**Kick-off: heavy payload robot arm**

A firm that rents robot cells to battery recyclers needs a six-axis industrial robot arm, supplied with the pedestal that carries it. It lifts lids and modules out of spent vehicle battery packs, two shifts a day. Hirers drive it into its end positions, crowd it with bins, and send it on to a new site several times a year. We will build 300 a year.

What it must do:

- Carry 220 kg, tool included, with the centre of mass up to 200 mm from the centre of the tool face. Reach 2.7 m from the swing axis to the wrist centre.
- Work all round its foot, and swing that load through half a turn in 3 s with the arm stretched out.
- Return to a taught point within 0.1 mm.
- Take tools with the face ISO 9409-1-160-6-M10. They need 24 V, signals and air at 6 bar. With these connected, the tool must still turn 150° each way.
- Stand among tables and bins 1 m high. The foot may be 1.7 m across on the floor. Whatever overhangs it must stay above 1 m, except the arm at work.
- Weigh less than 2.5 t complete, for the hirers' lift trucks.
- Run on 400 V three-phase and 12 kW, from a separate control cabinet with plug-in cables.
- Keep out dust and water jets (IP65) at motors, gear spaces, plugs and electronics.
- Survive an overrun of any of the three main axes at full speed and load. Only parts that a fitter can replace on site may be damaged.
- Let a fitter find every axis's zero again on site with simple gauges.

We are a general machine builder. We have ordinary machine tools but no gear grinder, so tooth grinding has to go to another firm.

The designer's answer:

## What 220 kg does to each joint

The worst pose is the arm stretched level, with the load's centre 2.7 + 0.23 + 0.2 = 3.13 m from the swing axis. I estimate 175 kg for the lower arm and 200 kg for elbow, forearm and wrist.

- **Swing:** the inertia is about 3,300 kg m². Half a turn in 3 s at 100°/s leaves 1.2 s each for starting and stopping: 1.45 rad/s² × 3,300 = 4.8 kN m.
- **Shoulder:** load, forearm group and about 50 kg of linkage, balancer and cables hang at the elbow: 470 kg, 1.05 m out. With the lower arm's own weight that is 5.6 kN m.
- **Elbow:** with the wrist centre level with the elbow, 220 × 9.81 × 1.71 m, plus 0.9 kN m for the wrist, is 4.6 kN m.
- **Foot:** the static tilting moment is about 14 kN m. I double it for hard stops.

## Keeping weight off the shoulder

| Choice | Taken | Set aside | Why |
|---|---|---|---|
| Elbow drive | on the column, through crank and link | on the elbow | adds 81 kg out there, and the shoulder would carry the forearm's moment too: 11.0 kN m against 4.9 rated |
| Shoulder relief | spring balancer | none | 5.6 kN m exceeds 4.9 |
| Wrist motors | behind the elbow | bend and twist motors at the wrist | adds 18 kg at 1.25 m, and their cables would limit roll |
| Lower arm's seat | both cheeks of the column | one cheek | one reducer would take all the tilt |

The lower arm is 1,050 mm long. The forearm is 1,250 mm long and sits 250 mm above the elbow. Crank and elbow lever are both 400 mm, so the forearm's moment reaches its motor one to one.

The parallelogram must not fold flat. At 71° from square the link's lever is only 400 × cos 71° = 130 mm, and the drive's peak of 12 kN m pulls 92 kN. The elbow therefore works from 62° on one side of square to 71° on the other. At 62° the wrist centre is 2,300 mm from the shoulder, which stands 400 mm ahead of the swing axis: 2,700 mm.

In the balancer, two nested pairs of coil springs give 18.5 N/mm together. With the arm level they are squeezed 390 mm: 7.2 kN × 187 mm lever = 1.35 kN m. The shoulder is left with about 4.3 kN m.

## Six drives from two motor sizes

Three 5 kW, 32 N m motors drive the main axes and three 3 kW, 9.6 N m motors the wrist. Each has a holding brake and an absolute encoder. The reducers are bought cycloidal units whose own bearings form the joints, except at the elbow, which turns on taper rollers.

| Axis | Needs, kN m | Rated / peak, kN m | Gearing | Motor at top speed |
|---|---|---|---|---|
| 1 swing | 4.8 to start | 3.1 / 7.8 | 196 | 3,260 rpm |
| 2 shoulder | 4.3 held | 4.9 / 12 | 210 | 3,150 rpm |
| 3 elbow | 4.6 held | 4.9 / 12 | 190 | 3,480 rpm |
| 4 roll | 1.0 held | 1.23 / 3.0 | 158 | 3,430 rpm |
| 5 bend | 1.0 held | 1.23 / 3.0 | 158 | 3,430 rpm |
| 6 twist | 0.43 held | 0.71 / 1.9 | 106 | 3,440 rpm |

All stay under the motors' 3,500 rpm. The supplier must confirm that reducer 1 bears the tilting moment.

Three nested shafts, 45, 28 and 15 mm in diameter, run through the forearm. Needle bearings steady the inner two. The roll shaft drives its reducer directly, the bend shaft goes through one mitre pair, and the twist shaft through a mitre pair, a spur pair in the fork's cheek and a second mitre pair.

## Two cheeks, one shoulder axis

The arm's left side is screwed to reducer 2. Its right side runs on a ball bearing on the crank's trunnion, and the crank is screwed to reducer 3. Everything must share one axis, so the two seats in each of column, arm and crank are ground in one holding. The bearing has extra play (C4) for the error that remains.

The lower arm is a 12 mm walled box. At its cable window, bending is 4.6 kN × 0.7 m = 3.2 kN m on about 790 cm³, or 4 MPa from the weight. The link's peak pull of 92 kN, 172 mm to the side, adds 16 kN m on about 550 cm³, and thrust: some 40 MPa, against a yield of 320. Stiffness sizes it, not strength.

## Ends of travel that hirers will hit

The stretched arm swings with ½ × 3,300 × 1.745² = 5.0 kJ. Motor rotor and centre gear, roughly 0.008 × 196² + 0.17 × 35.6² = 520 kg m² at the swing axis, add 0.8 kJ. A 55 × 25 mm steel dog between two sleeved pins allows the whole turn, then folds. I estimate that it absorbs 4.8 kJ, so the motor brake must take the rest. But the brake may be what failed, so the dog must become 65 mm wide: 4.8 × (65 / 55)² = 6.7 kJ. Its stop pins then stand about 5 mm further out, and pins, base and the column's lug bear two fifths more force, which has to be checked.

The shoulder meets polyurethane buffers at both ends. At the elbow, horns on the housing strike a replaceable steel bar, which keeps the blow out of link and crank. The bar takes 2.2 kJ in 7°. Forearm, load and rotor bring about ½ × 1,070 × 1.92² = 2.0 kJ, and their weight up to 0.6 kJ more, so the bar must be made stronger or be shown to fold further. With the forearm raised, the crank's own end comes first. There is only room there for two buffers 20 mm high, good for about 40°/s and not for 110. Buffers for full speed would be 20 × (110 / 40)² = 150 mm high and would buckle, so these must stand on steel tubes that crush in an overrun and are then replaced. The crank's travel must end some degrees sooner to make room; the tubes have to be worked out for 110°/s and full load, and the forearm will rise less far.

## What 300 a year allows

That volume carries foundry patterns, but not dies.

| Pieces | Material | Process | What it asks of the shape |
|---|---|---|---|
| Base, deck, column, lower arm, crank, link, motor covers, yoke | ductile iron | sand cast, machined | draft, cores, 3 mm stock on machined faces |
| Elbow housing, gear case, forearm, wrist castings, balancer head | aluminium A356 | sand cast, machined | the same, with 5 mm on the fork's outer faces; light, as the weight hangs far out |
| Pedestal | mild steel S235 | plate cut, shell rolled, welded | seats milled after welding |
| Spur gears | 16MnCr5 | hobbed, hardened, flanks ground outside | run-out for the hob |
| Pins, journals, cross and pinion shafts | 42CrMo4 | turned, ground | seats in line |
| Roll tube; bend and twist shafts | S355; hardened shaft steel | bought to size, keyseated | thinner tails on the inner two |
| Brackets, panel, board box | mild steel S235 | laser-cut, bent where needed | bend radius 1.5 × thickness |
| Dog, stop bar | S355 | laser-cut | must fold, not snap |
| Balancer springs | SiCr spring wire | coiled, shot-peened | guide tubes inside |
| Guides, liner, shoe | acetal | machined | plain blocks and rings |

Motors, reducers, mitre gears, bearings, seals, buffers and clamps are bought.

## A foot among the bins

The pedestal shell is 1,168 mm across and 12 mm thick, on a 1,500 mm floor plate. Sixteen anchors stand on a 1,350 mm circle. At 28 kN m the most loaded one sees 4 × 28 / (16 × 1.35) = 5.2 kN, before the weight helps. The arm's base starts at 1,180 mm. The lowest overhang is the brackets of the cable shelf, at about 1,100 mm.

## Cables through turning joints

The harness rises through a 96 mm liner on the swing axis. Its free length of 1,075 mm takes half a turn each way, or 167° per metre. It then passes through the open hub of the lower arm and crosses the elbow near its axis, clamped on both sides of each joint.

From the elbow on, tool power, signals and air run in a separate conduit. A return spring takes up its slack.

## Building and servicing it

1. Weld the pedestal, then mill the four seats to one plane.
2. Join reducer 1 to column and deck, and bolt and pin the base down.
3. Lower arm and crank between the cheeks, and push reducers 2 and 3 in from outside.
4. Fit elbow housing, link and preloaded balancer.
5. Bolt on the forearm and the bench-built wrist, then feed in the two outer shafts and fit gears and motors.
6. Lay the harness into open clamps, and fit the connector panel.

The balancer is closed in a press. A block must hold its length whenever it comes off. Gear chambers have plugs; link and elbow bearings have grease nipples.

## Verdict on each target

| Target | Result |
|---|---|
| 220 kg, centre 200 mm off | not shown yet: axis 3 holds 4.6 of its rated 4.9 kN m, only 6% in hand on estimated masses, which must be worked out from the model; the tilting moment on reducer 1 is to be confirmed |
| Reach 2.7 m | met, 2,700 mm |
| All round; half a turn in 3 s | met, ±180°; 4.8 kN m against a peak of 7.8, but the rated 3.1 allows such a swing only about every 6 s (4.8² × 2.4 s / 3.1²) |
| Repeat within 0.1 mm | open: the swing gears' 0.2 mm of backlash alone gives 0.2 / 165 / 35.6 × 2,930 = 0.10 mm at the tool face, so they must mesh closer; then to be tested |
| Tool face and supplies | met on the flange; 24 V, signals and air come through the conduit; the tool changer fitted to it, 6.5 kg, counts as part of the tool |
| Tool turns 150° when connected | 180° each way allowed; the conduit's run is to be tested, and not every turn is free beyond 110° of bend |
| Foot 1.7 m; overhang above 1 m | met, 1,500 mm and about 1,100 mm |
| Under 2.5 t | 2,155 kg estimated; to be weighed |
| 400 V, 12 kW | the swing start draws 10 kW, and 2 × 0.8 kJ / 1.2 s = 1.3 kW more to spin up rotor and centre gear; with about a tenth for motor and amplifier losses that is some 12.5 kW, so the controller must start the swing harder and ease off near top speed. Axis 3 alone can take 4.6 × 1.92 / 0.85 = 10 kW, so the controller must slow combined moves. Plug-in cables: met, eight sockets on the base |
| IP65 | to be tested; base and lower arm stay open round the harness |
| Overrun | missed at the crank's end of axis 3, which relies on the safety controller at full speed, and at the swing's 55 mm wide dog, 1.0 kJ short without the brake; the elbow's bar may lack 0.4 kJ; the shoulder's buffers are to be tested |
| Zeros on site | met: a gauge pin for axis 1, level seats for the others |
| Two shifts a day | to be tested; the outer springs swing between 350 and 780 MPa, and their fatigue life and the reducers' life have to be worked out first |

Two more weak spots remain. With the conduit on, its clamp can meet the forearm beyond about 110° of bend if it is turned that way. The controller must then keep axis 5 within 105°, which costs the last 20° each way. The first base, column, lower arm and fork castings need X-raying at their heavy places.

The model that follows still has the narrower dog, the low crank buffers, the swing gears' 0.2 mm of backlash and the full bend. We can't release the arm until the dog, the crank's stop and the swing gears' backlash are changed, the elbow's bar is settled, and axis 3's load, reducer 1's tilting moment and the lives of springs and reducers are confirmed. The limit on the bend is a controller setting and doesn't hold up the drawings.

design.py (build123d, millimetres) builds the pieces and their assembly, and ends with product, the parts list, where each made piece names the folder of its shop programs. Its other words: bodies: what moves as one, the first standing still; joins: how the copies of a body hold; joints: a tree, each at 0 in the pose drawn; after: joints that move first; stops: copies that meet at the end of a range; loops: pins that close a linkage; couples: gears, screws, belts and cables; followers: pushed along until they touch; springs: their two ends; cables: drawn only; order: each copy with the way it comes from, and how far; show: about six seconds of the product at work; stands: false if it is held, hung or bolted down; mounted: what a wall, door or bench holds; pushed: stays until it is moved on; yearly: how many are made in a year; spec: the ratings, loads, sizes and flows of such a product; drives: what moves each axis; tools: tool points with their payload; harnesses: wires and cables with their ends, holds and runs, cut to length; tolerances: datums, sizes and fits that matter, by piece. Part 1 of 5:

FILE: design.py
"""Six-axis parallel-link industrial robot, 220 kg at 2.7 m, with its pedestal and dress pack."""

import functools
import math
from bisect import bisect
from dataclasses import dataclass, replace
from itertools import accumulate

from build123d import *


# ------------------------------------------------------------------ axes and links
PEDESTAL_HEIGHT = 1180
SWING_OFFSET = 60  # axis 1 ahead of the pedestal's middle
SHOULDER_OUT, SHOULDER_UP = 400, 1070
ARM_LENGTH = 1050
CRANK_LENGTH = 400
FOREARM_UP, FOREARM_LENGTH = 250, 1250
FLANGE_OUT = 230
SWING, LEAN, SLOPE, BEND = -58, -30, 13, 77
SWING_RANGE, LEAN_RANGE, SLOPE_RANGE, BEND_RANGE, TURNS_RANGE = (-180, 180), (-75, 95), (-80, 166), (-125, 125), (-2700, 2700)
ELBOW_RANGE = (-62, 71)  # slope less lean: axis 3 has its whole range only together with axis 2

STOCK = 3  # left on the machined faces of castings
LEAD_IN = 0.5
BRUSHED, EDGE_BREAK, ROUGH_BREAK, CAST_ROUND = 0.25, 0.5, 1.5, 10  # edges that a hand meets: brushed, chamfered, chamfered on a flame-cut or cast side, rounded in the pattern
PILOT_PLAY = 0.04
PRESS = 0.04
SNUG, TIGHT = 0.012, 0.03  # bearing seats k5 and N7; P7
BACKLASH = 0.2
BOND, BONDED_SEAT = 0.05, 0.024  # play for retaining compound; a bearing's seat H7 that takes it
CORD, GROOVE_DEPTH, GROOVE_WIDTH = 2.5, 2, 3.4  # O-rings
RAMP, RAMP_ANGLE = 2, 30  # the lead-in for an O-ring; ISO 3601 has 20 degrees
SQUEEZED = 0.8  # flat rubber as fitted
PITCH = {3: 0.5, 4: 0.7, 5: 0.8, 6: 1, 8: 1.25, 10: 1.5, 12: 1.75, 16: 2, 20: 2.5, 24: 3}
CLEAR = {3: 3.4, 4: 4.5, 5: 5.8, 6: 6.6, 8: 9, 10: 11, 12: 13.5, 16: 17.5, 20: 22, 24: 26}


# ------------------------------------------------------------------ features
def facing(way, x=0, y=0, z=0):
    """The plane through a point that looks along one of the piece's axes."""
    normal = [(way[1] == axis) * int(way[0] + "1") for axis in "XYZ"]
    return Plane((x, y, z), x_dir=(0, 1, 0) if way[1] == "X" else (1, 0, 0), z_dir=normal)


def polar(radius, angle):
    return radius * math.cos(math.radians(angle)), radius * math.sin(math.radians(angle))


def circle(diameter, count, start=None):
    return [polar(diameter / 2, (180 / count if start is None else start) + 360 * k / count) for k in range(count)]


def pair(spacing):
    return [(-spacing / 2, 0), (spacing / 2, 0)]


def grid(xs, ys):
    return [(x, y) for y in ys for x in xs]


CENTRE = [(0, 0)]
SIDE = facing("-Y")  # side views: x and z
UPRIGHT = Plane((0, 0, 0), x_dir=(0, 0, 1), z_dir=(0, 1, 0))  # lofts along z, parted at y = 0
BACKWARD = Plane((0, 0, 0), x_dir=(-1, 0, 0), z_dir=(0, 1, 0))


@dataclass(frozen=True)
class Holes:
    """Drilled, tapped or reamed holes into a face; sink is a counterbore (d, depth), above the metal that stands over the face."""

    on: Plane
    spots: list
    d: float
    depth: float
    kind: str = "drill"
    sink: tuple = None
    above: float = 0
    fine: float = None

    @property
    def pitch(self):
        return self.fine or PITCH[self.d]

    @property
    def drilled(self):
        """Diameter and depth of the drill."""
        if self.kind == "tap":
            return round(self.d - self.pitch + 0.01, 1), self.depth + 3 * self.pitch
        return self.d - (0.5 if self.d > 13 else 0.2) * (self.kind == "ream"), self.depth

    def places(self, lift=0):
        return [self.on.location * Pos(x, y, lift) for x, y in self.spots]

    def profile(self):
        (d, depth), top = self.drilled, self.above + 0.5
        mouth = [(self.sink[0] / 2, top), (self.sink[0] / 2, -self.sink[1]), (self.d / 2, -self.sink[1])] if self.sink else [(self.d / 2, top)]
        floor = dict.fromkeys([(self.d / 2, -self.depth), (d / 2, -self.depth), (d / 2, -depth)])
        return [(0, top), *mouth, *floor, (0, -depth - 0.3 * d)]


@dataclass(frozen=True)
class Seat:
    """A round milled face or pocket. inner is the cored hole, or the spigot that stays; fit is "bore" or "spigot"; an O-ring enters a sealed bore."""

    on: Plane
    d: float
    depth: float = 0
    inner: float = 0
    fit: str = ""
    above: float = STOCK
    spots: tuple = ((0, 0),)
    sealed: bool = False
    places = Holes.places

    @property
    def lead(self):
        """Width and length of the lead-in."""
        return (RAMP * math.tan(math.radians(RAMP_ANGLE)), RAMP) if self.sealed else (LEAD_IN, LEAD_IN)

    def profile(self):
        r, keep, top = self.d / 2, self.inner / 2, self.above + 0.5
        if self.fit == "spigot":
            return [(keep - LEAD_IN, top), (r, top), (r, -self.depth), (keep, -self.depth), (keep, -LEAD_IN), (keep - LEAD_IN, 0)]
        mouth = [(r + self.lead[0], top), (r + self.lead[0], 0), (r, -self.lead[1])] if self.fit else [(r, top)]
        return [(0, top), *mouth, (r, -self.depth), (0, -self.depth)]


class Groove(Seat):
    """The groove in a face for an O-ring whose bore is d."""

    def profile(self):
        middle = (self.d + CORD) / 2
        return oblong(middle - GROOVE_WIDTH / 2, middle + GROOVE_WIDTH / 2, -GROOVE_DEPTH, 0.5)


@dataclass(frozen=True)
class Rim:
    """The chamfer on a face's round edge: round its outside, or inside at the mouths of holes; it sweeps from the plane's x axis."""

    on: Plane
    d: float
    size: float = ROUGH_BREAK
    inside: bool = False
    spots: tuple = ((0, 0),)
    sweep: float = 360
    places = Holes.places

    def profile(self):
        r, way = self.d / 2, -1 if self.inside else 1
        return [(r - way * (self.size + 0.5), 0.5), (r + way * 2, 0.5), (r + way * 2, -self.size - 2)]


def bore(on, d, depth, cored=0, **more):
    return Seat(on, d, depth, cored, "bore", 0, **more)


def piloted(d):
    """The size of a spigot that slides into a bore."""
    return d - PILOT_PLAY * min(math.ceil(d / 100), 2.5)


def spigot(on, d, height, out_to):
    return Seat(on, out_to, height, piloted(d), "spigot", 0)


def passing(tapped, on, depth, **more):
    """Clearance holes for the screws of a tapped pattern."""
    return Holes(on, tapped.spots, CLEAR[tapped.d], depth + 1, **more)


def oil_holes(on, spots, depth, above=STOCK):
    return Holes(on, spots, 12, depth, "tap", (20, 0), above, 1.5)  # for plugs DIN 908 M12x1.5


def grease_holes(on, depth):
    return Holes(on, CENTRE, 10, depth, "tap", fine=1)  # for a taper plug DIN 906 M10x1


def nipple_holes(on, spots, depth):
    """The threads for grease nipples DIN 71412 M6, and the passages under them."""
    return [Holes(on, spots, 6, 8, "tap"), Holes(on, spots, 4.8, depth)]


def level_holes(on, spots):
    return Holes(on, spots, 6, 10, "ream")  # the mastering level stands on two pins in these, and finds the axis's zero


def stop_holes(on, spots, drilled=0):
    return bore(on, STOP_SEAT, STOP_DEPTH + 1, drilled, spots=spots)


def outline(points, on=Plane.XY):
    """A sketch through corners (x, y) or rounded corners (x, y, radius)."""
    with BuildSketch(on) as sketch:
        Polygon(*[p[:2] for p in points], align=None)
        for x, y, radius in (p for p in points if len(p) > 2):
            fillet(sketch.vertices().sort_by_distance((x, y, 0))[0], radius)
    return sketch.sketch


def hull(rounds, on=Plane.XY, less=0):
    """A sketch round circles (x, y, radius), taken anticlockwise."""
    spans = list(zip(rounds, rounds[1:] + rounds[:1]))
    ways = [math.degrees(math.atan2(b[1] - a[1], b[0] - a[0]) - math.acos((a[2] - b[2]) / math.dist(a[:2], b[:2]))) for a, b in spans]
    rim = lambda c, angle: Vector(c[:2]) + Vector(polar(c[2] - less, angle))
    with BuildSketch(on) as sketch:
        with BuildLine():
            for (a, b), way, then in zip(spans, ways, ways[1:] + ways[:1]):
                Line(rim(a, way), rim(b, way))
                ThreePointArc(rim(b, way), rim(b, way + (then - way) % 360 / 2), rim(b, then))
        make_face()
    return sketch.sketch


def oblong(x0, x1, y0, y1, radius=0):
    return [(x, y, radius)[: 3 if radius else 2] for x, y in ((x0, y0), (x1, y0), (x1, y1), (x0, y1))]


def slab(points, z0, z1, on=Plane.XY, mode=Mode.ADD, shape=outline):
    """Extrudes an outline between two heights over a plane."""
    extrude(shape(points, on.offset(z0)), z1 - z0, dir=on.z_dir, mode=mode)


def revolved(profile, on=Plane.XY, mode=Mode.ADD, sweep=360):
    """Revolves a profile (radius, height) about a plane's normal."""
    revolve(outline(profile, Plane(on.origin, x_dir=on.x_dir, z_dir=-on.y_dir)), Axis(on.origin, on.z_dir), sweep, mode=mode)


def bosses(on, spots, d, z0, z1, mode=Mode.ADD):
    with BuildSketch(on.offset(z0)) as sketch:
        with Locations(*spots):
            Circle(d / 2)
    extrude(sketch.sketch, z1 - z0, dir=on.z_dir, mode=mode)


def machine(*cuts):
    """Cuts seats and hole patterns into the piece in hand."""
    for cut in cuts:
        with BuildPart(mode=Mode.PRIVATE) as tool:
            revolved(cut.profile(), sweep=cut.sweep if isinstance(cut, Rim) else 360)
        with Locations(*cut.places()):
            add(tool.part, mode=Mode.SUBTRACT)


def blend(part, radius):
    """Rounds the seam that the last feature made."""
    fillet(part.edges(Select.NEW), radius)


def round_end(solid, end):
    """Rounds the edges of a casting's first or last face along x, but for one at its foot, so that facing leaves them blunt."""
    return solid.fillet(CAST_ROUND, [edge for edge in solid.faces().sort_by(Axis.X)[end].edges() if edge.center().Z > CAST_ROUND])


def break_outline(part, size, ends=(0, -1)):
    """Chamfers the outlines of a plate's lower and upper face."""
    for end in ends:
        chamfer(part.faces().sort_by(Axis.Z)[end].outer_wire().edges(), size)


def section(x, y0, y1, z0, z1, n, slope):
    """The outline of a casting across x: n is 2 for an ellipse and 6 for nearly square; both halves lean in from z = 0."""
    y, half, edges = (y0 + y1) / 2, (y1 - y0) / 2, []
    for high in (z1, z0):
        lean = slope * abs(high)
        turns = [k * math.pi / 400 for k in range(401)]
        rise = [math.sin(t) ** (2 / n) if 0 < k < 400 else 0 for k, t in enumerate(turns)]
        fine = [(y + (half - lean * r) * math.copysign(abs(math.cos(t)) ** (2 / n), math.cos(t)), high * r) for t, r in zip(turns, rise)]
        run = [0, *accumulate(map(math.dist, fine, fine[1:]))]
        spots = [(bisect(run, s := run[-1] * k / 12) - 1, s) for k in range(1, 12)]
        points = [fine[0], *([a + (b - a) * (s - run[i]) / (run[i + 1] - run[i]) for a, b in zip(*fine[i : i + 2])] for i, s in spots), fine[-1]]
        ways = [Vector(0, -lean, way * high).normalized() * (run[-1] / 12) for way in (1, -1)]
        edges.append(Edge.make_spline([Vector(x, *p) for p in points], ways, parameters=list(range(13)), scale=False))
    return Wire(edges)


def even(rows, count=28):
    """Rows at even steps, on curves through the given ones that never overshoot them."""
    steps = [math.hypot(b[0] - a[0], max(abs(v - u) for u, v in zip(a[1:5], b[1:5]))) for a, b in zip(rows, rows[1:])]
    rates = [[(v - u) / h for u, v in zip(a, b)] for a, b, h in zip(rows, rows[1:], steps)]
    slopes = [rates[0], *([2 * p * q / (p + q) if p * q > 0 else 0 for p, q in zip(a, b)] for a, b in zip(rates, rates[1:])), rates[-1]]
    for i in range(count):
        s, k = i * sum(steps) / (count - 1), 0
        while k < len(steps) - 1 and s > steps[k]:
            s, k = s - steps[k], k + 1
        t, h = s / steps[k], steps[k]
        yield [(1 + 2 * t) * (1 - t) ** 2 * a + t * (1 - t) ** 2 * h * p + t * t * (3 - 2 * t) * b + t * t * (t - 1) * h * q for a, b, p, q in zip(*rows[k : k + 2], *slopes[k : k + 2])]


def body(rows, at=Plane.XY, wall=0):
    """A smooth loft through rows (along, across from, to, along the pull from, to, fullness); with a wall, the room inside it."""
    near = [(rows[max(k - 1, 0)], rows[min(k + 1, len(rows) - 1)]) for k in range(len(rows))]
    rows = [(r[0], *(r[i] + wall * math.hypot(1, (b[i] - a[i]) / (b[0] - a[0])) * (1 if i % 2 else -1) for i in range(1, 5)), r[5]) for r, (a, b) in zip(rows, near)]
    return Solid.make_loft([at * section(*r, math.tan(math.radians(2))) for r in even(rows)])


@dataclass(frozen=True)
class Round:
    """A turned piece along z from 0: steps (diameter, up to z) outside and inside; a bore of 0 is solid metal; flare is the chamfer inside."""

    outside: list
    inside: list = None
    flare: float = LEAD_IN

    @property
    def length(self):
        return self.outside[-1][1]

    def side(self, steps, way):
        """The corners of one side, with a lead-in on each that stands out."""
        points, z0, lead = [], 0, LEAD_IN if way > 0 else self.flare
        for k, (d, z1) in enumerate(steps):
            for other, z, into in ((k - 1, z0, 1), (k + 1, z1, -1)):
                proud = d and (not 0 <= other < len(steps) or way * (d - steps[other][0]) > 4 * LEAD_IN)
                points += [(d / 2 - way * lead, z), (d / 2, z + into * lead)][::into] if proud else [(d / 2, z)]
            z0 = z1
        return points

    def profile(self):
        return self.side(self.outside, 1) + self.side(self.inside or [(0, self.length)], -1)[::-1]


@dataclass(frozen=True)
class Key:
    """A parallel key DIN 6885 A, and how deep it lies in the shaft."""

    width: float
    height: float
    length: float
    sunk: float

    def reach(self, shaft):
        """From the axis to the floor of the hub's keyway."""
        return shaft / 2 - self.sunk + self.height + 0.3


def key_shape(key, shaft, z, mode=Mode.ADD):
    """The key at height z on a shaft along z, or its seat."""
    with BuildSketch(facing("+X", shaft / 2 - key.sunk, 0, z)) as sketch:
        SlotOverall(key.length, key.width, rotation=90)
    extrude(sketch.sketch, key.height, mode=mode)


def keyway(key, shaft, z0, z1):
    slab(oblong(0, key.reach(shaft), -key.width / 2, key.width / 2), z0, z1, mode=Mode.SUBTRACT)


def flank(module, teeth):
    """Radius and half angle of an involute tooth, from root to tip."""
    pitch, root = module * teeth / 2, module * (teeth / 2 - 1.25)
    base = pitch * math.cos(math.radians(20))
    involute = lambda r: math.tan(a := math.acos(min(base / r, 1))) - a
    start = max(base, root)
    radii = [root] * (root < base) + [start + (pitch + module - start) * f for f in (0, 0.15, 0.4, 0.7, 1)]
    return [(r, math.degrees((math.pi * module / 2 - BACKLASH / 2) / (2 * pitch) + involute(pitch) - involute(r))) for r in radii]


@dataclass(frozen=True)
class Gear:
    blank: Round
    module: float
    teeth: int
    face: tuple
    key: Key = None
    shaft: float = 0


def spur_gear(gear):
    """Turns the blank, and cuts teeth and keyway."""
    revolved(gear.blank.profile())
    points, half = flank(gear.module, gear.teeth), 180 / gear.teeth
    with BuildSketch() as gap:
        with BuildLine():
            sides = [[polar(r, half + way * (half - a)) for r, a in points] for way in (-1, 1)]
            for side in sides:
                Spline(side[-5:])
            Polyline(*sides[0][-5::-1], *sides[1][:-4])
            Polyline(sides[0][-1], polar(points[-1][0] + gear.module, half), sides[1][-1])
        make_face()
    gaps = [place * gap.face() for place in PolarLocations(0, gear.teeth)]
    extrude([Pos(0, 0, gear.face[0]) * g for g in gaps], gear.face[1] - gear.face[0], dir=(0, 0, 1), mode=Mode.SUBTRACT)
    if gear.key:
        keyway(gear.key, gear.shaft, 0, gear.blank.length)


@dataclass(frozen=True)
class Folded:
    """Sheet bent along y: the corners (x, z) of its middle line; the inner radius is one thickness and a half."""

    path: list
    thickness: float
    y0: float
    y1: float

    @property
    def radius(self):
        return 1.5 * self.thickness

    @property
    def ways(self):
        return [math.degrees(math.atan2(b[1] - a[1], b[0] - a[0])) for a, b in zip(self.path, self.path[1:])]

    @property
    def turns(self):
        return [0, *((b - a + 180) % 360 - 180 for a, b in zip(self.ways, self.ways[1:])), 0]


def fold(sheet):
    sides = []
    for hand in (1, -1):
        side = []
        for (x, z), way, turn in zip(sheet.path, sheet.ways[:1] + sheet.ways, sheet.turns):
            dx, dz = polar(hand * sheet.thickness / 2 / math.cos(math.radians(turn / 2)), way + turn / 2 + 90)
            side.append((x + dx, z + dz, sheet.radius + sheet.thickness * (turn * hand < 0))[: 3 if turn else 2])
        sides += side[::hand]
    slab(sides, -sheet.y1, -sheet.y0, SIDE)


def break_cut_edges(part):
    """A folded sheet is cut along its two sides and at its ends, which are the smallest of its other faces."""
    sides = part.faces().filter_by(Plane.XZ)
    ends = (part.faces() - sides).sort_by(SortBy.AREA)[:2]
    chamfer(list({*sides.edges(), *ends.edges()}), BRUSHED)


# ------------------------------------------------------------------ bought drives
@dataclass(frozen=True)
class Reducer:
    """A cycloidal reducer along z, from its output face."""

    outside: float
    pilot: float
    case_circle: float
    case_screws: tuple  # count, thread
    flange: tuple
    case: tuple
    length: float
    carrier: float
    carrier_circle: float
    carrier_screws: tuple
    grip: float  # under the heads of through screws; 0 if the carrier is tapped
    hollow: float
    face_ring: float = 0  # the O-ring in the output face
    play: float = 0  # of its spigots, where they are ground closer than usual

    def fitted(self, d):
        return d - self.play if self.play else piloted(d)

    def case_holes(self, on, depth):
        return Holes(on, circle(self.case_circle, self.case_screws[0]), self.case_screws[1], depth, "tap")

    def carrier_holes(self, on, depth):
        return Holes(on, circle(self.carrier_circle, self.carrier_screws[0]), self.carrier_screws[1], depth, "tap")


SWING_REDUCER = Reducer(440, 380, 412, (16, 12), (45, 75), (10, 100), 101, 330, 270, (12, 16), 0, 138, 230)
SHOULDER_REDUCER = Reducer(325, 284, 304, (16, 12), (55, 85), (12, 120), 137, 253, 205, (12, 16), 120, 50, 232, 0.02)
WRIST_REDUCER = Reducer(221, 182, 202, (12, 10), (34, 56), (4, 74), 76, 156, 128, (12, 10), 62, 58, 143)
FLANGE_REDUCER = Reducer(189, 156, 173, (12, 8), (30, 48), (5, 66), 68, 140, 122, (12, 8), 0, 30)


@dataclass(frozen=True)
class Motor:
    """A servomotor with an IEC 60072 flange at z = 0 and its shaft toward -z."""

    square: float
    pilot: float
    circle: float
    screw: float
    length: float
    shaft: float
    shaft_length: float
    key: Key
    flange: float = 16
    pilot_length: float = 8
    shoulder: float = 10

    def holes(self, on, depth):
        return Holes(on, circle(self.circle, 4), self.screw, depth, "tap")

    @property
    def sockets(self):
        """The mouths of the power and the encoder socket."""
        return [(self.square / 2 + 16, 0, self.length - back) for back in (85, 30)]

    @property
    def end_hole(self):
        return Holes(facing("-Z", z=-self.shaft_length), CENTRE, self.screw, 2.4 * self.screw, "tap")


MAIN_MOTOR = Motor(190, 180, 215, 12, 335, 32, 58, Key(10, 8, 40, 5))  # FF215
WRIST_MOTOR = Motor(120, 110, 130, 8, 225, 24, 50, Key(8, 7, 32, 4))  # FF130
TUBE_KEY, SHAFT_KEY = Key(6, 4, 16, 2.5), Key(5, 5, 12, 3)  # in pressed or bonded hubs; the tubes' walls take only the low form
LONG_TUBE_KEY, LONG_SHAFT_KEY = replace(TUBE_KEY, length=32), replace(SHAFT_KEY, length=36)  # in hubs that slide
FRONT_BUFFER, REAR_BUFFER, CRANK_BUFFER, BUFFER_STUD = (100, 63), (80, 80), (50, 20), (12, 16)  # solid polyurethane, 90 Shore A
STOP_SEAT, STOP_DEPTH, STOP_BOSS, STOP_PIN_D, STOP_SLEEVE_D, STOP_SLEEVE = 40, 55, 68, 45, 80, 36  # stops that are struck from the side


@dataclass(frozen=True)
class Clamp:
    """A split block clamp DIN 3015 on z = 0, bored to suit its bundle, which runs along y; both halves are drawn as one"""

    bore: float
    spacing: float
    height: float

    def holes(self, on, depth=16, **more):
        return Holes(on, pair(self.spacing), 6, depth, "tap", **more)


TRUNK_CLAMP, ARM_CLAMP, BRANCH_CLAMP = Clamp(37, 52, 58), Clamp(26, 52, 58), Clamp(25, 40, 42)
LEAD_CLAMP, MOTOR_CLAMP, HOSE_CLAMP = Clamp(21, 33, 36), Clamp(18, 26, 33), Clamp(67, 90, 92)


# ------------------------------------------------------------------ base
BASE_HEIGHT, RING_D, DECK_PILOT, DECK_PLAY = 445, 890, 770, 0.35
BASE_WALL = 10
BASE_ROWS = [(6, -420, 385, -295, 295, 3), (130, -410, 372, -305, 305, 2.7), (290, -400, 380, -352, 352, 2.2), (425, -404, 404, -404, 404, 2)]
PANEL_X, PANEL_Z = -540, 185
TAIL_ROWS = [(220, -70, 392, -262, 262, 4), (400, -70, 380, -218, 218, 6), (-PANEL_X + STOCK, -70, 368, -196, 196, 7)]
FOOT_HEIGHT, EAR = 42, [(0, 0, 63), (-205, 0, 125)]
EAR_ROOM = [(0, -46, 56, 122), (200, -68, 32, 84), (335, -121, 23, 58)]  # height, nose, half widths at nose and root
FRONT_BOLT, REAR_BOLT, BASE_PIN = (355, 320), (-480, 262), (-405, 272)
FEET = [(x, side * y) for x, y in (FRONT_BOLT, REAR_BOLT) for side in (-1, 1)]
FOOT_HOLES = Holes(facing("+Z", z=FOOT_HEIGHT), FEET, 25, FOOT_HEIGHT + 5)
BASE_PIN_HOLES = Holes(facing("-Z"), [(BASE_PIN[0], side * BASE_PIN[1]) for side in (-1, 1)], 20, FOOT_HEIGHT + 5, "ream")
DECK_HOLES = Holes(facing("+Z", z=BASE_HEIGHT), circle(840, 30), 16, 24, "tap")
PANEL_FACE = facing("-X", PANEL_X, 0, PANEL_Z)
PANEL_WINDOW = oblong(-135, 135, -120, 120, 30)
PANEL_HOLES = Holes(PANEL_FACE, grid((-152, 152), (-70, 70)) + grid((-80, 80), (-137, 137)), 6, 14, "tap")
# The stop of axis 1: the column's lug lays a dog against one of two sleeved pins. The dog bears the drive's peak torque
# elastically; in an overrun at full speed and load it folds round the pin, takes 4.8 kJ before the lug can pass, and is replaced.
DOG_SWING, DOG_WIDTH, DOG_LENGTH, DOG_STOP_UP = 22, 55, 210, 60
DOG_STOP_OUT = ((DOG_WIDTH + STOP_SLEEVE_D) / 2 + polar(DOG_STOP_UP, DOG_SWING)[1]) / polar(1, DOG_SWING)[0]
DOG_FACE = facing("+X", RING_D / 2 + 4, 0, 330)
DOG_PINS = stop_holes(DOG_FACE, [(side * DOG_STOP_OUT, DOG_STOP_UP) for side in (-1, 1)] + CENTRE)
EARTH_HOLE = Holes(PANEL_FACE, [(180, 60)], 8, 14, "tap")  # for the works' earth
BASE_CLAMP, BASE_BRIDGE = facing("-X", 50, 0, 130), 16  # its screws face the panel's window
BASE_BOND = Holes(facing("-X", BASE_CLAMP.origin.X, 62, 110), CENTRE, 6, BASE_BRIDGE + 2, "tap")
FOOT_PAD_D = 90
BASE_RIM, FOOT_RIMS = Rim(facing("+Z", z=BASE_HEIGHT), RING_D), Rim(facing("-Z"), FOOT_PAD_D, spots=FEET)
BASE_PIN_MOUTHS = Rim(FOOT_HOLES.on, BASE_PIN_HOLES.d, EDGE_BREAK, True, BASE_PIN_HOLES.spots)
BASE_CUTS = [
    Seat(facing("+Z", z=BASE_HEIGHT), RING_D + 6, inner=DECK_PILOT - 6),
    bore(facing("+Z", z=BASE_HEIGHT), DECK_PILOT, 10, DECK_PILOT - 6),
    Seat(facing("-Z"), 100, spots=FEET),
    Seat(facing("-Z"), 56, spots=BASE_PIN_HOLES.spots),
    Seat(PANEL_FACE, 540, inner=236),
    Seat(DOG_FACE, 300),
    BASE_RIM, FOOT_RIMS, BASE_PIN_MOUTHS, FOOT_HOLES, BASE_PIN_HOLES, DECK_HOLES, PANEL_HOLES, DOG_PINS, EARTH_HOLE, BASE_BOND, TRUNK_CLAMP.holes(BASE_CLAMP, BASE_BOND.depth),
]


def ear(side):
    """At a front bolt, with x pointing outward."""
    return Plane((FRONT_BOLT[0], side * FRONT_BOLT[1], 0), x_dir=(*polar(1, side * 47), 0), z_dir=(0, 0, 1))


@functools.cache
def cast_base():
    with BuildPart() as part:
        add(body(BASE_ROWS, UPRIGHT).split(Plane.XY.offset(8)))
        add(round_end(body(TAIL_ROWS, BACKWARD).split(Plane.XY.offset(8)), 0))
        blend(part, 40)
        for side in (-1, 1):
            loft([hull(EAR, ear(side).offset(8), 3), hull([(x - 150, y, r) for x, y, r in EAR], ear(side).offset(340), 17)])
            blend(part, 60)
            slab(EAR, 8, FOOT_HEIGHT, ear(side), shape=hull)
            slab([(-536, side * 150), (-536, side * 312, 45), (-350, side * 312, 60), (-200, side * 270), (-200, side * 150)], 8, FOOT_HEIGHT)
            blend(part, 8)
            revolved([(0, FOOT_HEIGHT), (66, FOOT_HEIGHT, 10), (94, 330), (0, 330)], Plane(ear(side).from_local_coords((32, 0))), Mode.SUBTRACT)
        with BuildPart(mode=Mode.PRIVATE) as boss:  # it is cored between the pins and for each of them
            slab([(*spot, STOP_BOSS / 2) for spot in DOG_PINS.spots[::-1]], -100, STOCK, DOG_FACE, shape=hull)
        add(round_end(boss.solid(), -1))
        slab(oblong(-58, 58, 38, 84, 14), -100, -16, DOG_FACE, Mode.SUBTRACT)
        add(body(BASE_ROWS, UPRIGHT, BASE_WALL), mode=Mode.SUBTRACT)
        for side in (-1, 1):  # the ears are hollow
            loft([outline([(-230, -root), (nose, -tip, 20), (nose, tip, 20), (-230, root)], ear(side).offset(z)) for z, nose, tip, root in EAR_ROOM], ruled=True, mode=Mode.SUBTRACT)
        bosses(Plane.XY, CENTRE, DECK_PILOT + 40, 415, BASE_HEIGHT, Mode.SUBTRACT)
        add(body(TAIL_ROWS[:2] + [(-PANEL_X - 22, *TAIL_ROWS[2][1:])], BACKWARD, BASE_WALL), mode=Mode.SUBTRACT)
        revolved([(DECK_PILOT / 2 - STOCK, 411), (RING_D / 2, 411, 6), (RING_D / 2, BASE_HEIGHT + STOCK), (DECK_PILOT / 2 - STOCK, BASE_HEIGHT + STOCK)])
        bosses(DOG_FACE, DOG_PINS.spots, STOP_SEAT - 2 * STOCK, STOCK - DOG_PINS.depth, 10, Mode.SUBTRACT)
        slab(PANEL_WINDOW, -30, 10, PANEL_FACE, Mode.SUBTRACT)
        bosses(Plane.XY, FEET, FOOT_PAD_D, -STOCK, 10)
        bosses(Plane.XY, BASE_PIN_HOLES.spots, 46, -STOCK, 10)
        slab([(-290, 8), (290, 8), (290, 40), (110, 40, 15), (76, 148, 10), (-40, 148, 10), (-74, 40, 15), (-290, 40)], 0, BASE_BRIDGE, facing("+X", BASE_CLAMP.origin.X))  # bridge for the clamp
    return part.part


def make_base():
    with BuildPart() as part:
        add(cast_base())
        machine(*BASE_CUTS)
    return part.part


SWING_FACE, DECK_TOP = 345, 470
SLEEVE_SEAT, SLEEVE_D = 124, 120
DECK_FLOOR = SWING_FACE - 25
SWING_CARRIER_HOLES = SWING_REDUCER.carrier_holes(facing("-Z"), 30)
DECK_DRAIN = oil_holes(facing("-Z", z=DECK_FLOOR), [(-95, 0)], 28, 0)  # reducer 1 drains behind the connector panel
WEEP_HOLES = Holes(facing("+Z", z=SWING_FACE), circle(400, 4), 12, 32)  # water leaves the dish
SWING_ZERO = Holes(facing("+Z", z=DECK_TOP), [(-420, 0)], 8, 16, "ream")  # a gauge pin drops through the column's lug into it at the zero of axis 1
DECK_NOTCHES = Seat(facing("+Z", z=DECK_TOP), 32, 29, spots=[polar(RING_D / 2 + 7, angle) for angle in (-117, -104)])  # two notches in the rim
DECK_RIM_CUTS = [
    Seat(facing("+Z", z=DECK_TOP), RING_D + 6, inner=790),
    DECK_NOTCHES, Rim(DECK_NOTCHES.on, DECK_NOTCHES.d, EDGE_BREAK, True, DECK_NOTCHES.spots),
    Rim(facing("+Z", z=DECK_TOP), RING_D - 2), Rim(facing("-Z", z=BASE_HEIGHT), RING_D),
    spigot(facing("-Z", z=BASE_HEIGHT - 9), DECK_PILOT - DECK_PLAY, 9, RING_D + 6),
    passing(DECK_HOLES, facing("+Z", z=DECK_TOP), 29),
    SWING_ZERO,
]
DECK_HUB_CUTS = [
    Seat(facing("+Z", z=SWING_FACE + 5), 364, inner=320),
    bore(facing("+Z", z=SWING_FACE + 5), SWING_REDUCER.carrier, 5, SLEEVE_SEAT - 6),
    bore(facing("-Z", z=DECK_FLOOR), SLEEVE_SEAT, 29, SLEEVE_SEAT - 6),
    Seat(facing("-Z", z=DECK_FLOOR), 320, inner=SLEEVE_SEAT - 6),
    passing(SWING_CARRIER_HOLES, facing("+Z", z=SWING_FACE), 29),
    DECK_DRAIN, WEEP_HOLES,
]


@functools.cache
def cast_deck():
    hole, rim, top, under = SLEEVE_SEAT / 2 - STOCK, RING_D / 2, DECK_TOP + STOCK, BASE_HEIGHT - STOCK
    with BuildPart() as part:
        revolved([(hole, SWING_FACE + STOCK), (161, SWING_FACE + STOCK), (162, SWING_FACE + 8), (177, SWING_FACE + 8), (179, 341, 10), (232, 341, 25), (372, 452, 12), (394, 464), (398, top), (rim - 1, top), (rim, under),
                  (DECK_PILOT / 2 + 3, under), (DECK_PILOT / 2 + 2, BASE_HEIGHT - 8), (378, BASE_HEIGHT - 8), (244, DECK_FLOOR - STOCK, 40), (hole - 1, DECK_FLOOR - STOCK)])
    return part.part


def make_deck():
    with BuildPart() as part:
        add(cast_deck())
        machine(*DECK_RIM_CUTS, *DECK_HUB_CUTS)
    return part.part


# ------------------------------------------------------------------ column
COLUMN_WALL = 22
COLUMN_ROWS = [(512, -300, 342, -338, 338, 2), (565, -150, 374, -308, 308, 2.6), (645, -10, 438, -280, 280, 3.6), (760, 100, 520, -269, 269, 5), (885, 170, 596, -267, 267, 6), (1030, 200, 600, -265, 265, 6)]
DISC_R, FLOOR_UNDER, FLOOR_TOP, PAD_TOP = 370, 502, 520, 545
CHEEK_R, CHEEK_FACE, CHEEK_MOUTH, GAP_HALF, LIP_TOP = 215, 272, 334, 212, 880
OUTPUT_Y = 140  # the output faces of reducers 2 and 3
CHEEK_STEP = OUTPUT_Y + SHOULDER_REDUCER.flange[0]
COLUMN_FOOT = SWING_FACE + SWING_REDUCER.flange[1]
SWING_MODULE, SWING_PINION_TEETH, CENTRE_GEAR_TEETH = 2.5, 24, 132
SWING_MOTOR_ANGLE = 135
SWING_MOTOR = Plane((*polar(SWING_MODULE * (SWING_PINION_TEETH + CENTRE_GEAR_TEETH) / 2, SWING_MOTOR_ANGLE), PAD_TOP), x_dir=(*polar(1, SWING_MOTOR_ANGLE - 90), 0), z_dir=(0, 0, 1))
BALANCER_UP, BALANCER_Y, BALANCER_PIN_D = 190, -310, 30
CRANK_IN, CRANK_OUT = 104, 142  # the crank's and the elbow lever's faces, to the right
CRANK_HUB_R, EYE_R = 145, 62
EYE_ARC = 2 * math.degrees(math.acos((CRANK_HUB_R - EYE_R) / CRANK_LENGTH))  # between the flanks


def cheek(side, y):
    return facing("+Y" if side > 0 else "-Y", SHOULDER_OUT, side * y, SHOULDER_UP)


# Both reducers and the hub bearing stand on one axis. So the two seats of the column, of the arm and of the crank are each finished in one holding, their centres
# within 0.02 of each other; together they stray less than the play of the bearing, class C4, on its trunnion. Ground instead of line-bored
CHEEK_BORES = [bore(cheek(side, CHEEK_STEP), SHOULDER_REDUCER.pilot, 38, SHOULDER_REDUCER.pilot - 6, sealed=True) for side in (1, -1)]
SWING_CASE_HOLES = SWING_REDUCER.case_holes(facing("-Z", z=COLUMN_FOOT), 24)
COVER_HOLES = [Holes(cheek(side, CHEEK_FACE), circle(378, 12), 10, 21, "tap") for side in (1, -1)]
BALANCER_SEAT = facing("-Y", SHOULDER_OUT, -CHEEK_FACE, SHOULDER_UP + BALANCER_UP)
# A beam behind the front lip ties the cheeks and carries the buffers of axis 2. The arm meets the front pair, and two heels on its hub the rear pair.
# Either pair stops the loaded arm from full speed within 7 degrees, squeezed by 30%
LEDGE_BACK, LEDGE_TOP, BUFFER_OUT, HEEL_OUT, HEEL_WIDTH = 470, 834, 160, 239, 68
LEAN_BUFFERS = [Holes(on, spots, BUFFER_STUD[0], BUFFER_STUD[1] + 3, "tap") for on, spots in (
    (facing("+Z", SHOULDER_OUT + BUFFER_OUT, 14, LEDGE_TOP), [(0, -58), (0, 58)]), (facing("-X", LEDGE_BACK, 28, SHOULDER_UP - HEEL_OUT), pair(162)))]
# With the forearm raised, the crank's lower flank meets two buffers on the beam's back. They back the safety module's limit of axis 3, and keep the link's eye off the wall
CRANK_OVERRUN, CRANK_STOP_OUT, CRANK_STOP_BOSS = 0.4, 287, 56
CRANK_AT_STOP = Pos(SHOULDER_OUT, 0, SHOULDER_UP) * Rot(0, SLOPE_RANGE[0] - CRANK_OVERRUN + 90 - EYE_ARC / 2, 0)  # x along the flank
CRANK_STOP = Holes(Plane(CRANK_AT_STOP * Pos(-CRANK_STOP_OUT, -(CRANK_IN + CRANK_OUT) / 2, -CRANK_HUB_R - CRANK_BUFFER[1])), pair(58), BUFFER_STUD[0], BUFFER_STUD[1] + 3, "tap")
LUG_UNDER, LUG_TOP = 490, 530
SKIRT_SLOT = Plane((384, -150, 605), x_dir=(1, 3, 0), z_dir=(3, -1, -3))  # a cored vent in the front right corner
COVER_GROOVES = [Groove(cheek(side, CHEEK_FACE), 340) for side in (1, -1)]
TRAY_HOLES = Holes(facing("+Z", z=PAD_TOP), [(-305, -145), (-300, 45), (-345, 45)], 8, 16, "tap")
COLUMN_TOOLING = Holes(TRAY_HOLES.on, TRAY_HOLES.spots, TRAY_HOLES.drilled[0], PAD_TOP - LUG_UNDER + 3)  # for the fixture
BRIDGE_HOLES = Holes(facing("+Z", z=PAD_TOP), grid((240, 280), (58, 102)), 8, 16, "tap")
MAST_FOOT = Plane((205, -55, PAD_TOP), x_dir=(0, 1, 0), z_dir=(0, 0, 1))  # the trunk rises along axis 1, and arches over to come down here
MAST_HOLES = Holes(MAST_FOOT, grid([-66], (-22, 22)), 8, 16, "tap")
FLOOR_CLAMP, LEFT_CLAMP, RIGHT_CLAMP = (Plane((x, y, PAD_TOP), x_dir=(*polar(1, across), 0), z_dir=(0, 0, 1)) for x, y, across in ((-160, -100, 90), (150, 115, 50), (70, -110, 90)))
WALL_CLAMPS = [Plane((215, side * CHEEK_FACE, 790), x_dir=(1, 0, -1), z_dir=(0, side, 0)) for side in (1, -1)]
COLUMN_OIL = oil_holes(facing("+Z", z=FLOOR_TOP - 1), [(-20, -150), (40, 140)], 21, 1)
COLUMN_CUTS = [
    Seat(facing("-Z", z=COLUMN_FOOT), 456, inner=SWING_REDUCER.pilot - 6),
    bore(facing("-Z", z=COLUMN_FOOT), SWING_REDUCER.pilot, 28, SWING_REDUCER.pilot - 6, sealed=True),
    Seat(facing("+Z", z=FLOOR_TOP + 6), 182, inner=130),
    bore(facing("+Z", z=FLOOR_TOP + 6), 150, 12, 130),
    Seat(SWING_MOTOR, 262, inner=72),
    bore(SWING_MOTOR, MAIN_MOTOR.pilot, 9, 72, sealed=True),
    *(cut for side in (1, -1) for cut in (
        Seat(cheek(side, CHEEK_FACE), 2 * CHEEK_R + 6, inner=CHEEK_MOUTH - 6),
        Seat(cheek(side, CHEEK_FACE), CHEEK_MOUTH, 24, CHEEK_MOUTH - 6, above=0),
        Seat(cheek(side, CHEEK_STEP), 327, inner=SHOULDER_REDUCER.pilot - 6),
        SHOULDER_REDUCER.case_holes(cheek(side, CHEEK_STEP), 23))),
    *CHEEK_BORES, bore(BALANCER_SEAT, BALANCER_PIN_D, 46),
    *(MOTOR_CLAMP.holes(on, 14) for on in WALL_CLAMPS),
    SWING_CASE_HOLES, MAIN_MOTOR.holes(SWING_MOTOR, 24), *COVER_HOLES, *COVER_GROOVES, *LEAN_BUFFERS, CRANK_STOP, COLUMN_TOOLING, TRAY_HOLES, BRIDGE_HOLES, MAST_HOLES, COLUMN_OIL,
    LEAD_CLAMP.holes(FLOOR_CLAMP), BRANCH_CLAMP.holes(LEFT_CLAMP), BRANCH_CLAMP.holes(RIGHT_CLAMP),
    replace(SWING_ZERO, on=facing("+Z", z=LUG_TOP), depth=LUG_TOP - LUG_UNDER + 2),
    Holes(facing("+Z", z=FLOOR_TOP), [(10, -346), (10, 346)], 16, FLOOR_TOP - FLOOR_UNDER + 4, "tap"),  # for the transport brackets
]


@functools.cache
def cast_column():
    hub, foot, face, step = SWING_REDUCER.pilot / 2 - STOCK, COLUMN_FOOT - STOCK, CHEEK_FACE + STOCK, CHEEK_STEP + STOCK
    with BuildPart() as part:
        add(body(COLUMN_ROWS, UPRIGHT))
        add(body(COLUMN_ROWS, UPRIGHT, COLUMN_WALL), mode=Mode.SUBTRACT)
        revolved([(0, 120), (62, 120), (69, 205, 4), (44, 222), (0, 222)], facing("-Y", 330, 0, 676), Mode.SUBTRACT)  # room for the link's eye
        slab([(-400, 500), (200, 500), (400, LIP_TOP), (700, LIP_TOP), (700, 1100), (-400, 1100)], -GAP_HALF, GAP_HALF, SIDE, Mode.SUBTRACT)
        revolved([(65, FLOOR_UNDER), (hub, FLOOR_UNDER, 6), (hub, foot), (223, foot), (223, FLOOR_UNDER, 10), (DISC_R - 12, FLOOR_UNDER, 6), (DISC_R - 12, 477), (DISC_R, 477), (DISC_R, FLOOR_TOP, 14),
                  (90, FLOOR_TOP, 4), (87, FLOOR_TOP + 9), (65, FLOOR_TOP + 9)])
        for angle in (0, 25, 50, 80, 110, 160, -160, -100, -75, -50, -25):  # ribs under the disc
            slab([(218, 430), (DISC_R - 8, 480), (DISC_R - 8, FLOOR_UNDER + 4), (218, FLOOR_UNDER + 4)], -6, 6, SIDE.rotated((0, 0, angle)))
        for side in (1, -1):
            bosses(cheek(side, 0), CENTRE, 2 * CHEEK_R - 12, 150, 300, Mode.SUBTRACT)
            revolved([(139, 158), (166, 158), (CHEEK_R, 192, 8), (CHEEK_R, face - 10), (CHEEK_R - 6, face), (164, face), (164, 242), (202, 240, 8), (202, 202, 8), (168, step - 5), (162, step), (139, step)], cheek(side, 0))
        bosses(BALANCER_SEAT, CENTRE, 46, -78, 0)
        bosses(cheek(1, CHEEK_FACE), [(0, BALANCER_UP)], 46, -84, -20)  # the left cheek's outer ring is fed through this pad
        bosses(SWING_MOTOR, CENTRE, 266, -6, 80, Mode.SUBTRACT)
        slab(oblong(-99, 99, -99, 104, 28), FLOOR_UNDER + 2 - PAD_TOP, STOCK, SWING_MOTOR)
        bosses(SWING_MOTOR, CENTRE, 100, -100, -30)
        bosses(SWING_MOTOR, CENTRE, 76, -90, 10, Mode.SUBTRACT)
        bosses(Plane.XY, CENTRE, 2 * hub, foot, FLOOR_UNDER - 6, Mode.SUBTRACT)
        bosses(TRAY_HOLES.on, TRAY_HOLES.spots + BRIDGE_HOLES.spots, 28, -30, 0)
        with BuildPart(mode=Mode.PRIVATE) as ledges:
            slab(oblong(LEDGE_BACK, 620, 660, LEDGE_TOP), -CHEEK_FACE, CHEEK_FACE, SIDE)
            slab([(*spot, CRANK_STOP_BOSS / 2) for spot in CRANK_STOP.spots], -60, 0, CRANK_STOP.on, shape=hull)
        add(ledges.part & body(COLUMN_ROWS, UPRIGHT, COLUMN_WALL / 3))
        slab([(x, y, 11) for x, y in pair(32)], -35, 15, SKIRT_SLOT, Mode.SUBTRACT, hull)
        front, rear = LEAN_BUFFERS
        loft([hull([(x - back, y, FRONT_BUFFER[0] / 2 + rim) for x, y in front.spots], front.on.offset(-down)) for back, rim, down in ((0, 2, 0), (0, 2, 12), (66, -28, 64))], ruled=True)
        slab([(x, y, FRONT_BUFFER[0] / 2 + 12) for x, y in front.spots], 0, FRONT_BUFFER[1], front.on, Mode.SUBTRACT, hull)
        bosses(rear.on, rear.spots, REAR_BUFFER[0], -30, 0)
        bosses(MAST_FOOT, MAST_HOLES.spots, 28, -30, 0)
        for on in (FLOOR_CLAMP, LEFT_CLAMP, RIGHT_CLAMP):
            slab(oblong(-30, 30, -16, 16, 8), -30, 0, on)
        for on in WALL_CLAMPS:
            slab(oblong(-27, 27, -16, 16, 8), -24, 0, on)
        slab([(-352, 62, 6), (-450, 20), (-480, 20, 5), (-480, -20, 5), (-450, -20), (-352, -62, 6), (-200, -26, 10), (-200, 26, 10)], LUG_UNDER, LUG_TOP)  # lug for the swing dog
    return part.part


def make_column():
    with BuildPart() as part:
        add(cast_column())
        machine(*COLUMN_CUTS)
    return part.part


COVER_PLATE, COVER_HEIGHT, COVER_R = 18, 60, 210
COVER_SKIRT = 22  # it centres cover and motor on the reducer's own rear spigot
COVER_OIL = oil_holes(facing("+Z", z=COVER_PLATE), [polar(153, 180), polar(153, -90)], 30, 0)
COVER_BOLT_HOLES = passing(COVER_HOLES[0], facing("+Z", z=COVER_PLATE), 22, sink=(18, 10.5))
COVER_PIN_HOLE = Seat(facing("+Z", 0, BALANCER_UP, COVER_PLATE), BALANCER_PIN_D + 1, 22, above=0)
COVER_BOSS_R, COVER_STEP_D = 120, 276
COVER_RIMS = [Rim(facing("+Z", z=COVER_HEIGHT), 2 * COVER_BOSS_R), Rim(facing("+Z", z=COVER_PLATE), 2 * COVER_R - 2), Rim(facing("-Z"), 2 * COVER_R),
              Rim(facing("+Z", z=COVER_PLATE + STOCK), COVER_STEP_D, EDGE_BREAK)]
COVER_MOUTHS = Rim(COVER_BOLT_HOLES.on, COVER_BOLT_HOLES.sink[0], EDGE_BREAK, True, COVER_BOLT_HOLES.spots)
MOTOR_COVER_CUTS = [
    Seat(facing("-Z", z=-COVER_SKIRT), CHEEK_MOUTH + 6, inner=274),
    spigot(facing("-Z", z=-COVER_SKIRT), CHEEK_MOUTH - 2, COVER_SKIRT, 2 * COVER_R + 6),
    bore(facing("-Z", z=-COVER_SKIRT), SHOULDER_REDUCER.pilot, 11, SHOULDER_REDUCER.pilot - 8),
    Seat(facing("+Z", z=COVER_HEIGHT), 260, inner=MAIN_MOTOR.pilot - 8),
    spigot(facing("+Z", z=COVER_PLATE + 4), COVER_STEP_D, 4, 2 * COVER_R + 6),
    bore(facing("+Z", z=COVER_HEIGHT), MAIN_MOTOR.pilot, 9, MAIN_MOTOR.pilot - 8, sealed=True),
    MAIN_MOTOR.holes(facing("+Z", z=COVER_HEIGHT), 24),
    COVER_BOLT_HOLES, COVER_PIN_HOLE, COVER_OIL, *COVER_RIMS, COVER_MOUTHS,
]


@functools.cache
def cast_motor_cover():
    with BuildPart() as part:
        revolved([(86, 30), (116, 9, 5), (130, 9, 5), (138, -9), (139, -COVER_SKIRT - STOCK), (169, -COVER_SKIRT - STOCK), (170, -STOCK), (COVER_R, -STOCK), (COVER_R - 1, COVER_PLATE + STOCK, 6), (COVER_BOSS_R + 2, COVER_PLATE + STOCK, 3), (COVER_BOSS_R, COVER_HEIGHT + STOCK), (87, COVER_HEIGHT + STOCK)])
        for spot in COVER_OIL.spots:  # the lubricant passes the skirt
            revolved([(0, -30), (21, -30), (19, -5, 2), (0, -5)], facing("+Z", *spot), Mode.SUBTRACT)
    return part.part


def make_motor_cover():
    with BuildPart() as part:
        add(cast_motor_cover())
        machine(*MOTOR_COVER_CUTS)
    return part.part


# ------------------------------------------------------------------ lower arm, crank and link
ARM_WALL = 12
ARM_ROWS = [(30, -180, 180, -92, 142, 5), (140, -160, 160, -93, 142, 5), (260, -143, 143, -95, 132, 5), (500, -134, 132, -92, 110, 5), (800, -128, 128, -88, 98, 5), (940, -106, 106, -90, 95, 5), (1040, -82, 82, -93, 93, 5)]
HUB_R, ARM_RECESS, HEAD_R, HEAD_HALF = 195, 5, 92, 102
HUB_FLOOR = 118
ELBOW_BEARING, LINK_BEARING = (60, 95, 23), (45, 75, 20)  # taper rollers 32012 and 32009
HUB_BEARING, HUB_SEAT = (100, 180, 34), facing("-Y", y=-100)  # 6220: the arm's right cheek runs on the crank's trunnion, so that both reducers carry it
ELBOW_SEAT, ELBOW_LIPS = 68, ((75, 95, 10), (70, 85, 8))  # the cups' shoulders; the seals outside and inside each bearing
ELBOW_NIPPLES = nipple_holes(facing("+X", HEAD_R - 2, 0, ARM_LENGTH), pair(178), 44)
# The stop of the elbow, on the arm's left side: one of two horns on the elbow housing meets a nose of the stop bar, and link and crank stay out of it.
# The bar bears the drive's peak torque; in an overrun it folds between its screws at 18 kN m, takes 2.2 kJ in 7 degrees, and is replaced.
BAR_OUT, BAR_SPAN, BAR_WIDTH, BAR_NOSE, BAR_PLATE, BAR_PAD, OVERRUN = 280, 200, 34, 55, 25, (24, 5), 1
BAR_SEAT = facing("+Y", 40, 110, ARM_LENGTH - BAR_OUT)
BAR_HOLES = Holes(BAR_SEAT, [(0, side * BAR_SPAN / 2) for side in (-1, 1)], 20, 42, "tap")
ARM_LEVEL = level_holes(facing("-Y", -40, -100, 540), pair(70))
ARM_BOND = Holes(facing("+Y", -20, -66, 600), CENTRE, 6, 12, "tap")
INNER_CLAMP, OUTER_CLAMP = facing("+Y", -36, -66, 405), facing("+Y", -55, 175, 695)
ARM_WINDOW = oblong(-84, 20, 345, 635, 50)  # the harness leaves by the left wall
HUB_BORES = [bore(facing("+Y", y=OUTPUT_Y + ARM_RECESS), SHOULDER_REDUCER.carrier, ARM_RECESS, 150), bore(HUB_SEAT, HUB_BEARING[1] - TIGHT, HUB_BEARING[2], HUB_BEARING[1] - 2 * STOCK)]

ARM_CUTS = [
    Seat(facing("+Y", y=OUTPUT_Y + ARM_RECESS), 2 * HUB_R + 6, inner=240),
    *(cut for way, side in (("+Y", 1), ("-Y", -1)) for cut in (
        Seat(facing(way, 0, side * HEAD_HALF, ARM_LENGTH), 2 * HEAD_R, inner=84),
        bore(facing(way, 0, side * HEAD_HALF, ARM_LENGTH), ELBOW_BEARING[1] - TIGHT, HEAD_HALF - ELBOW_SEAT, ELBOW_BEARING[1] - 2 * STOCK),
        bore(facing(way, 0, side * ELBOW_SEAT, ARM_LENGTH), ELBOW_LIPS[1][1], ELBOW_LIPS[1][2] + 1, 78))),
    Seat(HUB_SEAT, 226, inner=160),
    *HUB_BORES,
    SHOULDER_REDUCER.carrier_holes(facing("+Y", y=OUTPUT_Y), 23),
    *ELBOW_NIPPLES, ARM_LEVEL, Seat(BAR_SEAT, 60, spots=BAR_HOLES.spots), BAR_HOLES, ARM_BOND, ARM_CLAMP.holes(INNER_CLAMP, 34), ARM_CLAMP.holes(OUTER_CLAMP),
]


@functools.cache
def cast_lower_arm():
    lip, shoulder = OUTPUT_Y + ARM_RECESS + STOCK, STOCK - HUB_BEARING[2]
    seat, cup = HUB_BEARING[1] / 2 - STOCK, ELBOW_BEARING[1] / 2 - STOCK
    with BuildPart() as part:
        add(body(ARM_ROWS, UPRIGHT))
        revolved([(0, -98), (HUB_R - 3, -98, 10), (HUB_R, 0), (HUB_R - 4, lip, 6), (0, lip)], facing("+Y"))
        blend(part, 20)
        loft([outline(oblong(-48, 48, -30, 30, 20), OUTER_CLAMP.offset(-100)), outline(oblong(-38, 38, -17, 17, 8), OUTER_CLAMP)])
        with BuildPart(mode=Mode.PRIVATE) as strike:  # the wall is thicker where it meets the buffers
            slab([(170, 90), (132, 110), (120, 225), (135, 290), (170, 290)], -150, 110, SIDE)
        add(body(ARM_ROWS[:-1], UPRIGHT, ARM_WALL) - strike.part, mode=Mode.SUBTRACT)
        loft([outline(oblong(-39, 39, -21, 21, 12), OUTER_CLAMP.offset(-115)), outline(oblong(-31, 31, -8, 8, 4), OUTER_CLAMP.offset(-ARM_WALL))], mode=Mode.SUBTRACT)  # the clamp's boss is hollow
        revolved([(0, -110), (100, -110), (100, -80), (HUB_R - 17, -80, 10), (HUB_R - 17, HUB_FLOOR, 10), (0, HUB_FLOOR)], facing("+Y"), Mode.SUBTRACT)
        slab(oblong(-55, 100, -260, 50, 35), -260, 260, facing("+X"), Mode.SUBTRACT)  # the hub is open for the harness
        revolved([(0, 112), (70, 112), (82, 98, 5), (125, 98, 5), (150, 135), (0, 135)], facing("+Y"))
        revolved([(0, 128), (74, 128, 5), (78, OUTPUT_Y + STOCK), (122, OUTPUT_Y + STOCK), (123, lip + 1), (0, lip + 1)], facing("+Y"), Mode.SUBTRACT)
        revolved([(0, -HEAD_HALF - STOCK), (HEAD_R - 3, -HEAD_HALF - STOCK), (HEAD_R, 0), (HEAD_R - 3, HEAD_HALF + STOCK), (0, HEAD_HALF + STOCK)], facing("+Y", z=ARM_LENGTH))
        room = [(74, 66, 6), (60, 54), (39, 54), (39, ELBOW_SEAT + STOCK), (cup, ELBOW_SEAT + STOCK), (cup, 110), (0, 110)]
        revolved([(r, -y, *radius) for r, y, *radius in room[::-1]] + room, facing("+Y", z=ARM_LENGTH), Mode.SUBTRACT)
        loft([outline(oblong(-90, 90, -73, 78, 26), Plane.XY.offset(930)), outline(oblong(-66, 66, -44, 44, 12), Plane.XY.offset(1030))], mode=Mode.SUBTRACT)
        slab(ARM_WINDOW, -160, -60, SIDE, Mode.SUBTRACT)
        slab(oblong(-38, 38, -17, 17, 8), -22, 0, INNER_CLAMP)
        bosses(BAR_SEAT, BAR_HOLES.spots, 52, -36, STOCK)
        slab(oblong(-48, 48, -13, 13, 8), -18, 0, ARM_LEVEL.on)
        revolved([(seat, STOCK), (108, STOCK), (116, -12), (108, -44, 6), (82, -44), (82, shoulder), (seat, shoulder)], HUB_SEAT)
        bosses(ARM_BOND.on, CENTRE, 20, -22, 0)
        for place in LEAN_BUFFERS[1].places(REAR_BUFFER[1]):  # heels for the rear stop, cored from inside the hub
            face, y, at_stop = place.position.X - SHOULDER_OUT, place.position.Y, SIDE.rotated((0, 90 - LEAN_RANGE[0] + OVERRUN, 0))
            slab([(HUB_R - 20, face), (HEEL_OUT + 36, face, 5), (HEEL_OUT + 36, face - 26, 12), (HUB_R - 50, face - 100)], -y - HEEL_WIDTH / 2, -y + HEEL_WIDTH / 2, at_stop)
            slab([(HUB_R - 35, face - 16), (HEEL_OUT + 30, face - 16, 5), (HUB_R - 55, face - 88)], -min(y + 16, HUB_FLOOR), 16 - y, at_stop, Mode.SUBTRACT)
    return part.part


def make_lower_arm():
    with BuildPart() as part:
        add(cast_lower_arm())
        machine(*ARM_CUTS)
    return part.part


LINK_PIN_D = 65
PIN_FACE = facing("-Y", -CRANK_LENGTH, -CRANK_OUT)
CRANK_BACK = facing("+Y", -CRANK_LENGTH, -115)  # the link pin's flange is sunk in the crank's back
CRANK_HOLES = Holes(CRANK_BACK, circle(95, 8), 10, CRANK_OUT + CRANK_BACK.origin.Y + 3, "tap")  # their preload keeps it down to 6.2 kN m; the link's peak pull gives 5.2
PIN_CUTS = [Seat(PIN_FACE, 2 * EYE_R - 10, inner=LINK_PIN_D - 10), bore(PIN_FACE, LINK_PIN_D, CRANK_OUT - CRANK_IN + 1, LINK_PIN_D - 10)]
TRUNNION_END = facing("+Y", y=HUB_SEAT.origin.Y + HUB_BEARING[2])  # the bearing is free to slide on it
CRANK_PILOT, TRUNNION = bore(facing("-Y", y=-OUTPUT_Y - 8), SHOULDER_REDUCER.carrier, 8, 150), spigot(TRUNNION_END, HUB_BEARING[0], HUB_BEARING[2] + 2, 128)
CRANK_CUTS = [
    Seat(facing("-Y", y=-OUTPUT_Y - 8), 2 * CRANK_HUB_R, inner=150),
    Seat(TRUNNION_END, 112),
    CRANK_PILOT, TRUNNION,
    *PIN_CUTS, Seat(CRANK_BACK, 2 * EYE_R + 8, inner=LINK_PIN_D - 10, above=-CRANK_IN - CRANK_BACK.origin.Y), CRANK_HOLES,
    Rim(facing("+Y", -CRANK_LENGTH, -CRANK_IN), 2 * EYE_R + 8, EDGE_BREAK, True),
    Rim(Plane(CRANK_BACK.location * Rot(Z=180 - EYE_ARC / 2)), 2 * EYE_R - 1, EDGE_BREAK, sweep=EYE_ARC),
    SHOULDER_REDUCER.carrier_holes(facing("-Y", y=-OUTPUT_Y), 23),
]


@functools.cache
def cast_crank():
    rounds, pocket = [(0, 0, CRANK_HUB_R), (-CRANK_LENGTH, 0, EYE_R)], [(-220, 0, 68), (-284, 0, 48)]
    with BuildPart() as part:
        extrude(hull(rounds, SIDE.offset(CRANK_IN)), CRANK_OUT - CRANK_IN - 1, taper=2)
        extrude(hull(pocket, SIDE.offset(CRANK_OUT)), -22, taper=15, mode=Mode.SUBTRACT)
        revolved([(0, 130), (CRANK_HUB_R - 3, 130), (CRANK_HUB_R - 4, OUTPUT_Y + 8 + STOCK), (0, OUTPUT_Y + 8 + STOCK)], SIDE)
        revolved([(0, 134), (74, 134, 5), (78, OUTPUT_Y + STOCK), (122, OUTPUT_Y + STOCK), (123, 155), (0, 155)], SIDE, Mode.SUBTRACT)
        revolved([(0, STOCK), (53, STOCK), (54, -33, 3), (60, -33), (61, -40), (0, -40)], TRUNNION_END)
        revolved([(0, -5), (EYE_R - 8, -5), (EYE_R - 9, STOCK), (0, STOCK)], PIN_FACE)
        revolved([(0, -40), (LINK_PIN_D / 2 - 5, -40), (LINK_PIN_D / 2 - STOCK, 5), (0, 5)], PIN_FACE, Mode.SUBTRACT)
    return part.part


def make_crank():
    with BuildPart() as part:
        add(cast_crank())
        machine(*CRANK_CUTS)
    return part.part


LINK_Y, LINK_HALF, LINK_BOW, LINK_KNEE = -172, 28, 96, 340
LINK_SHOULDER = 5  # half the land between the two cups
LINK_TOOLING = Holes(SIDE.offset(LINK_HALF), [(-44, 180), (-22, 880)], 8, 22)  # for the fixture
LINK_EYES = {0: 56, ARM_LENGTH: EYE_R}  # place and radius; the lower one clears the column's wall while the crank squeezes its buffers
LINK_NIPPLES = [nipple_holes(facing("-X", -r, 0, z), CENTRE, r - 30) for z, r in LINK_EYES.items()]
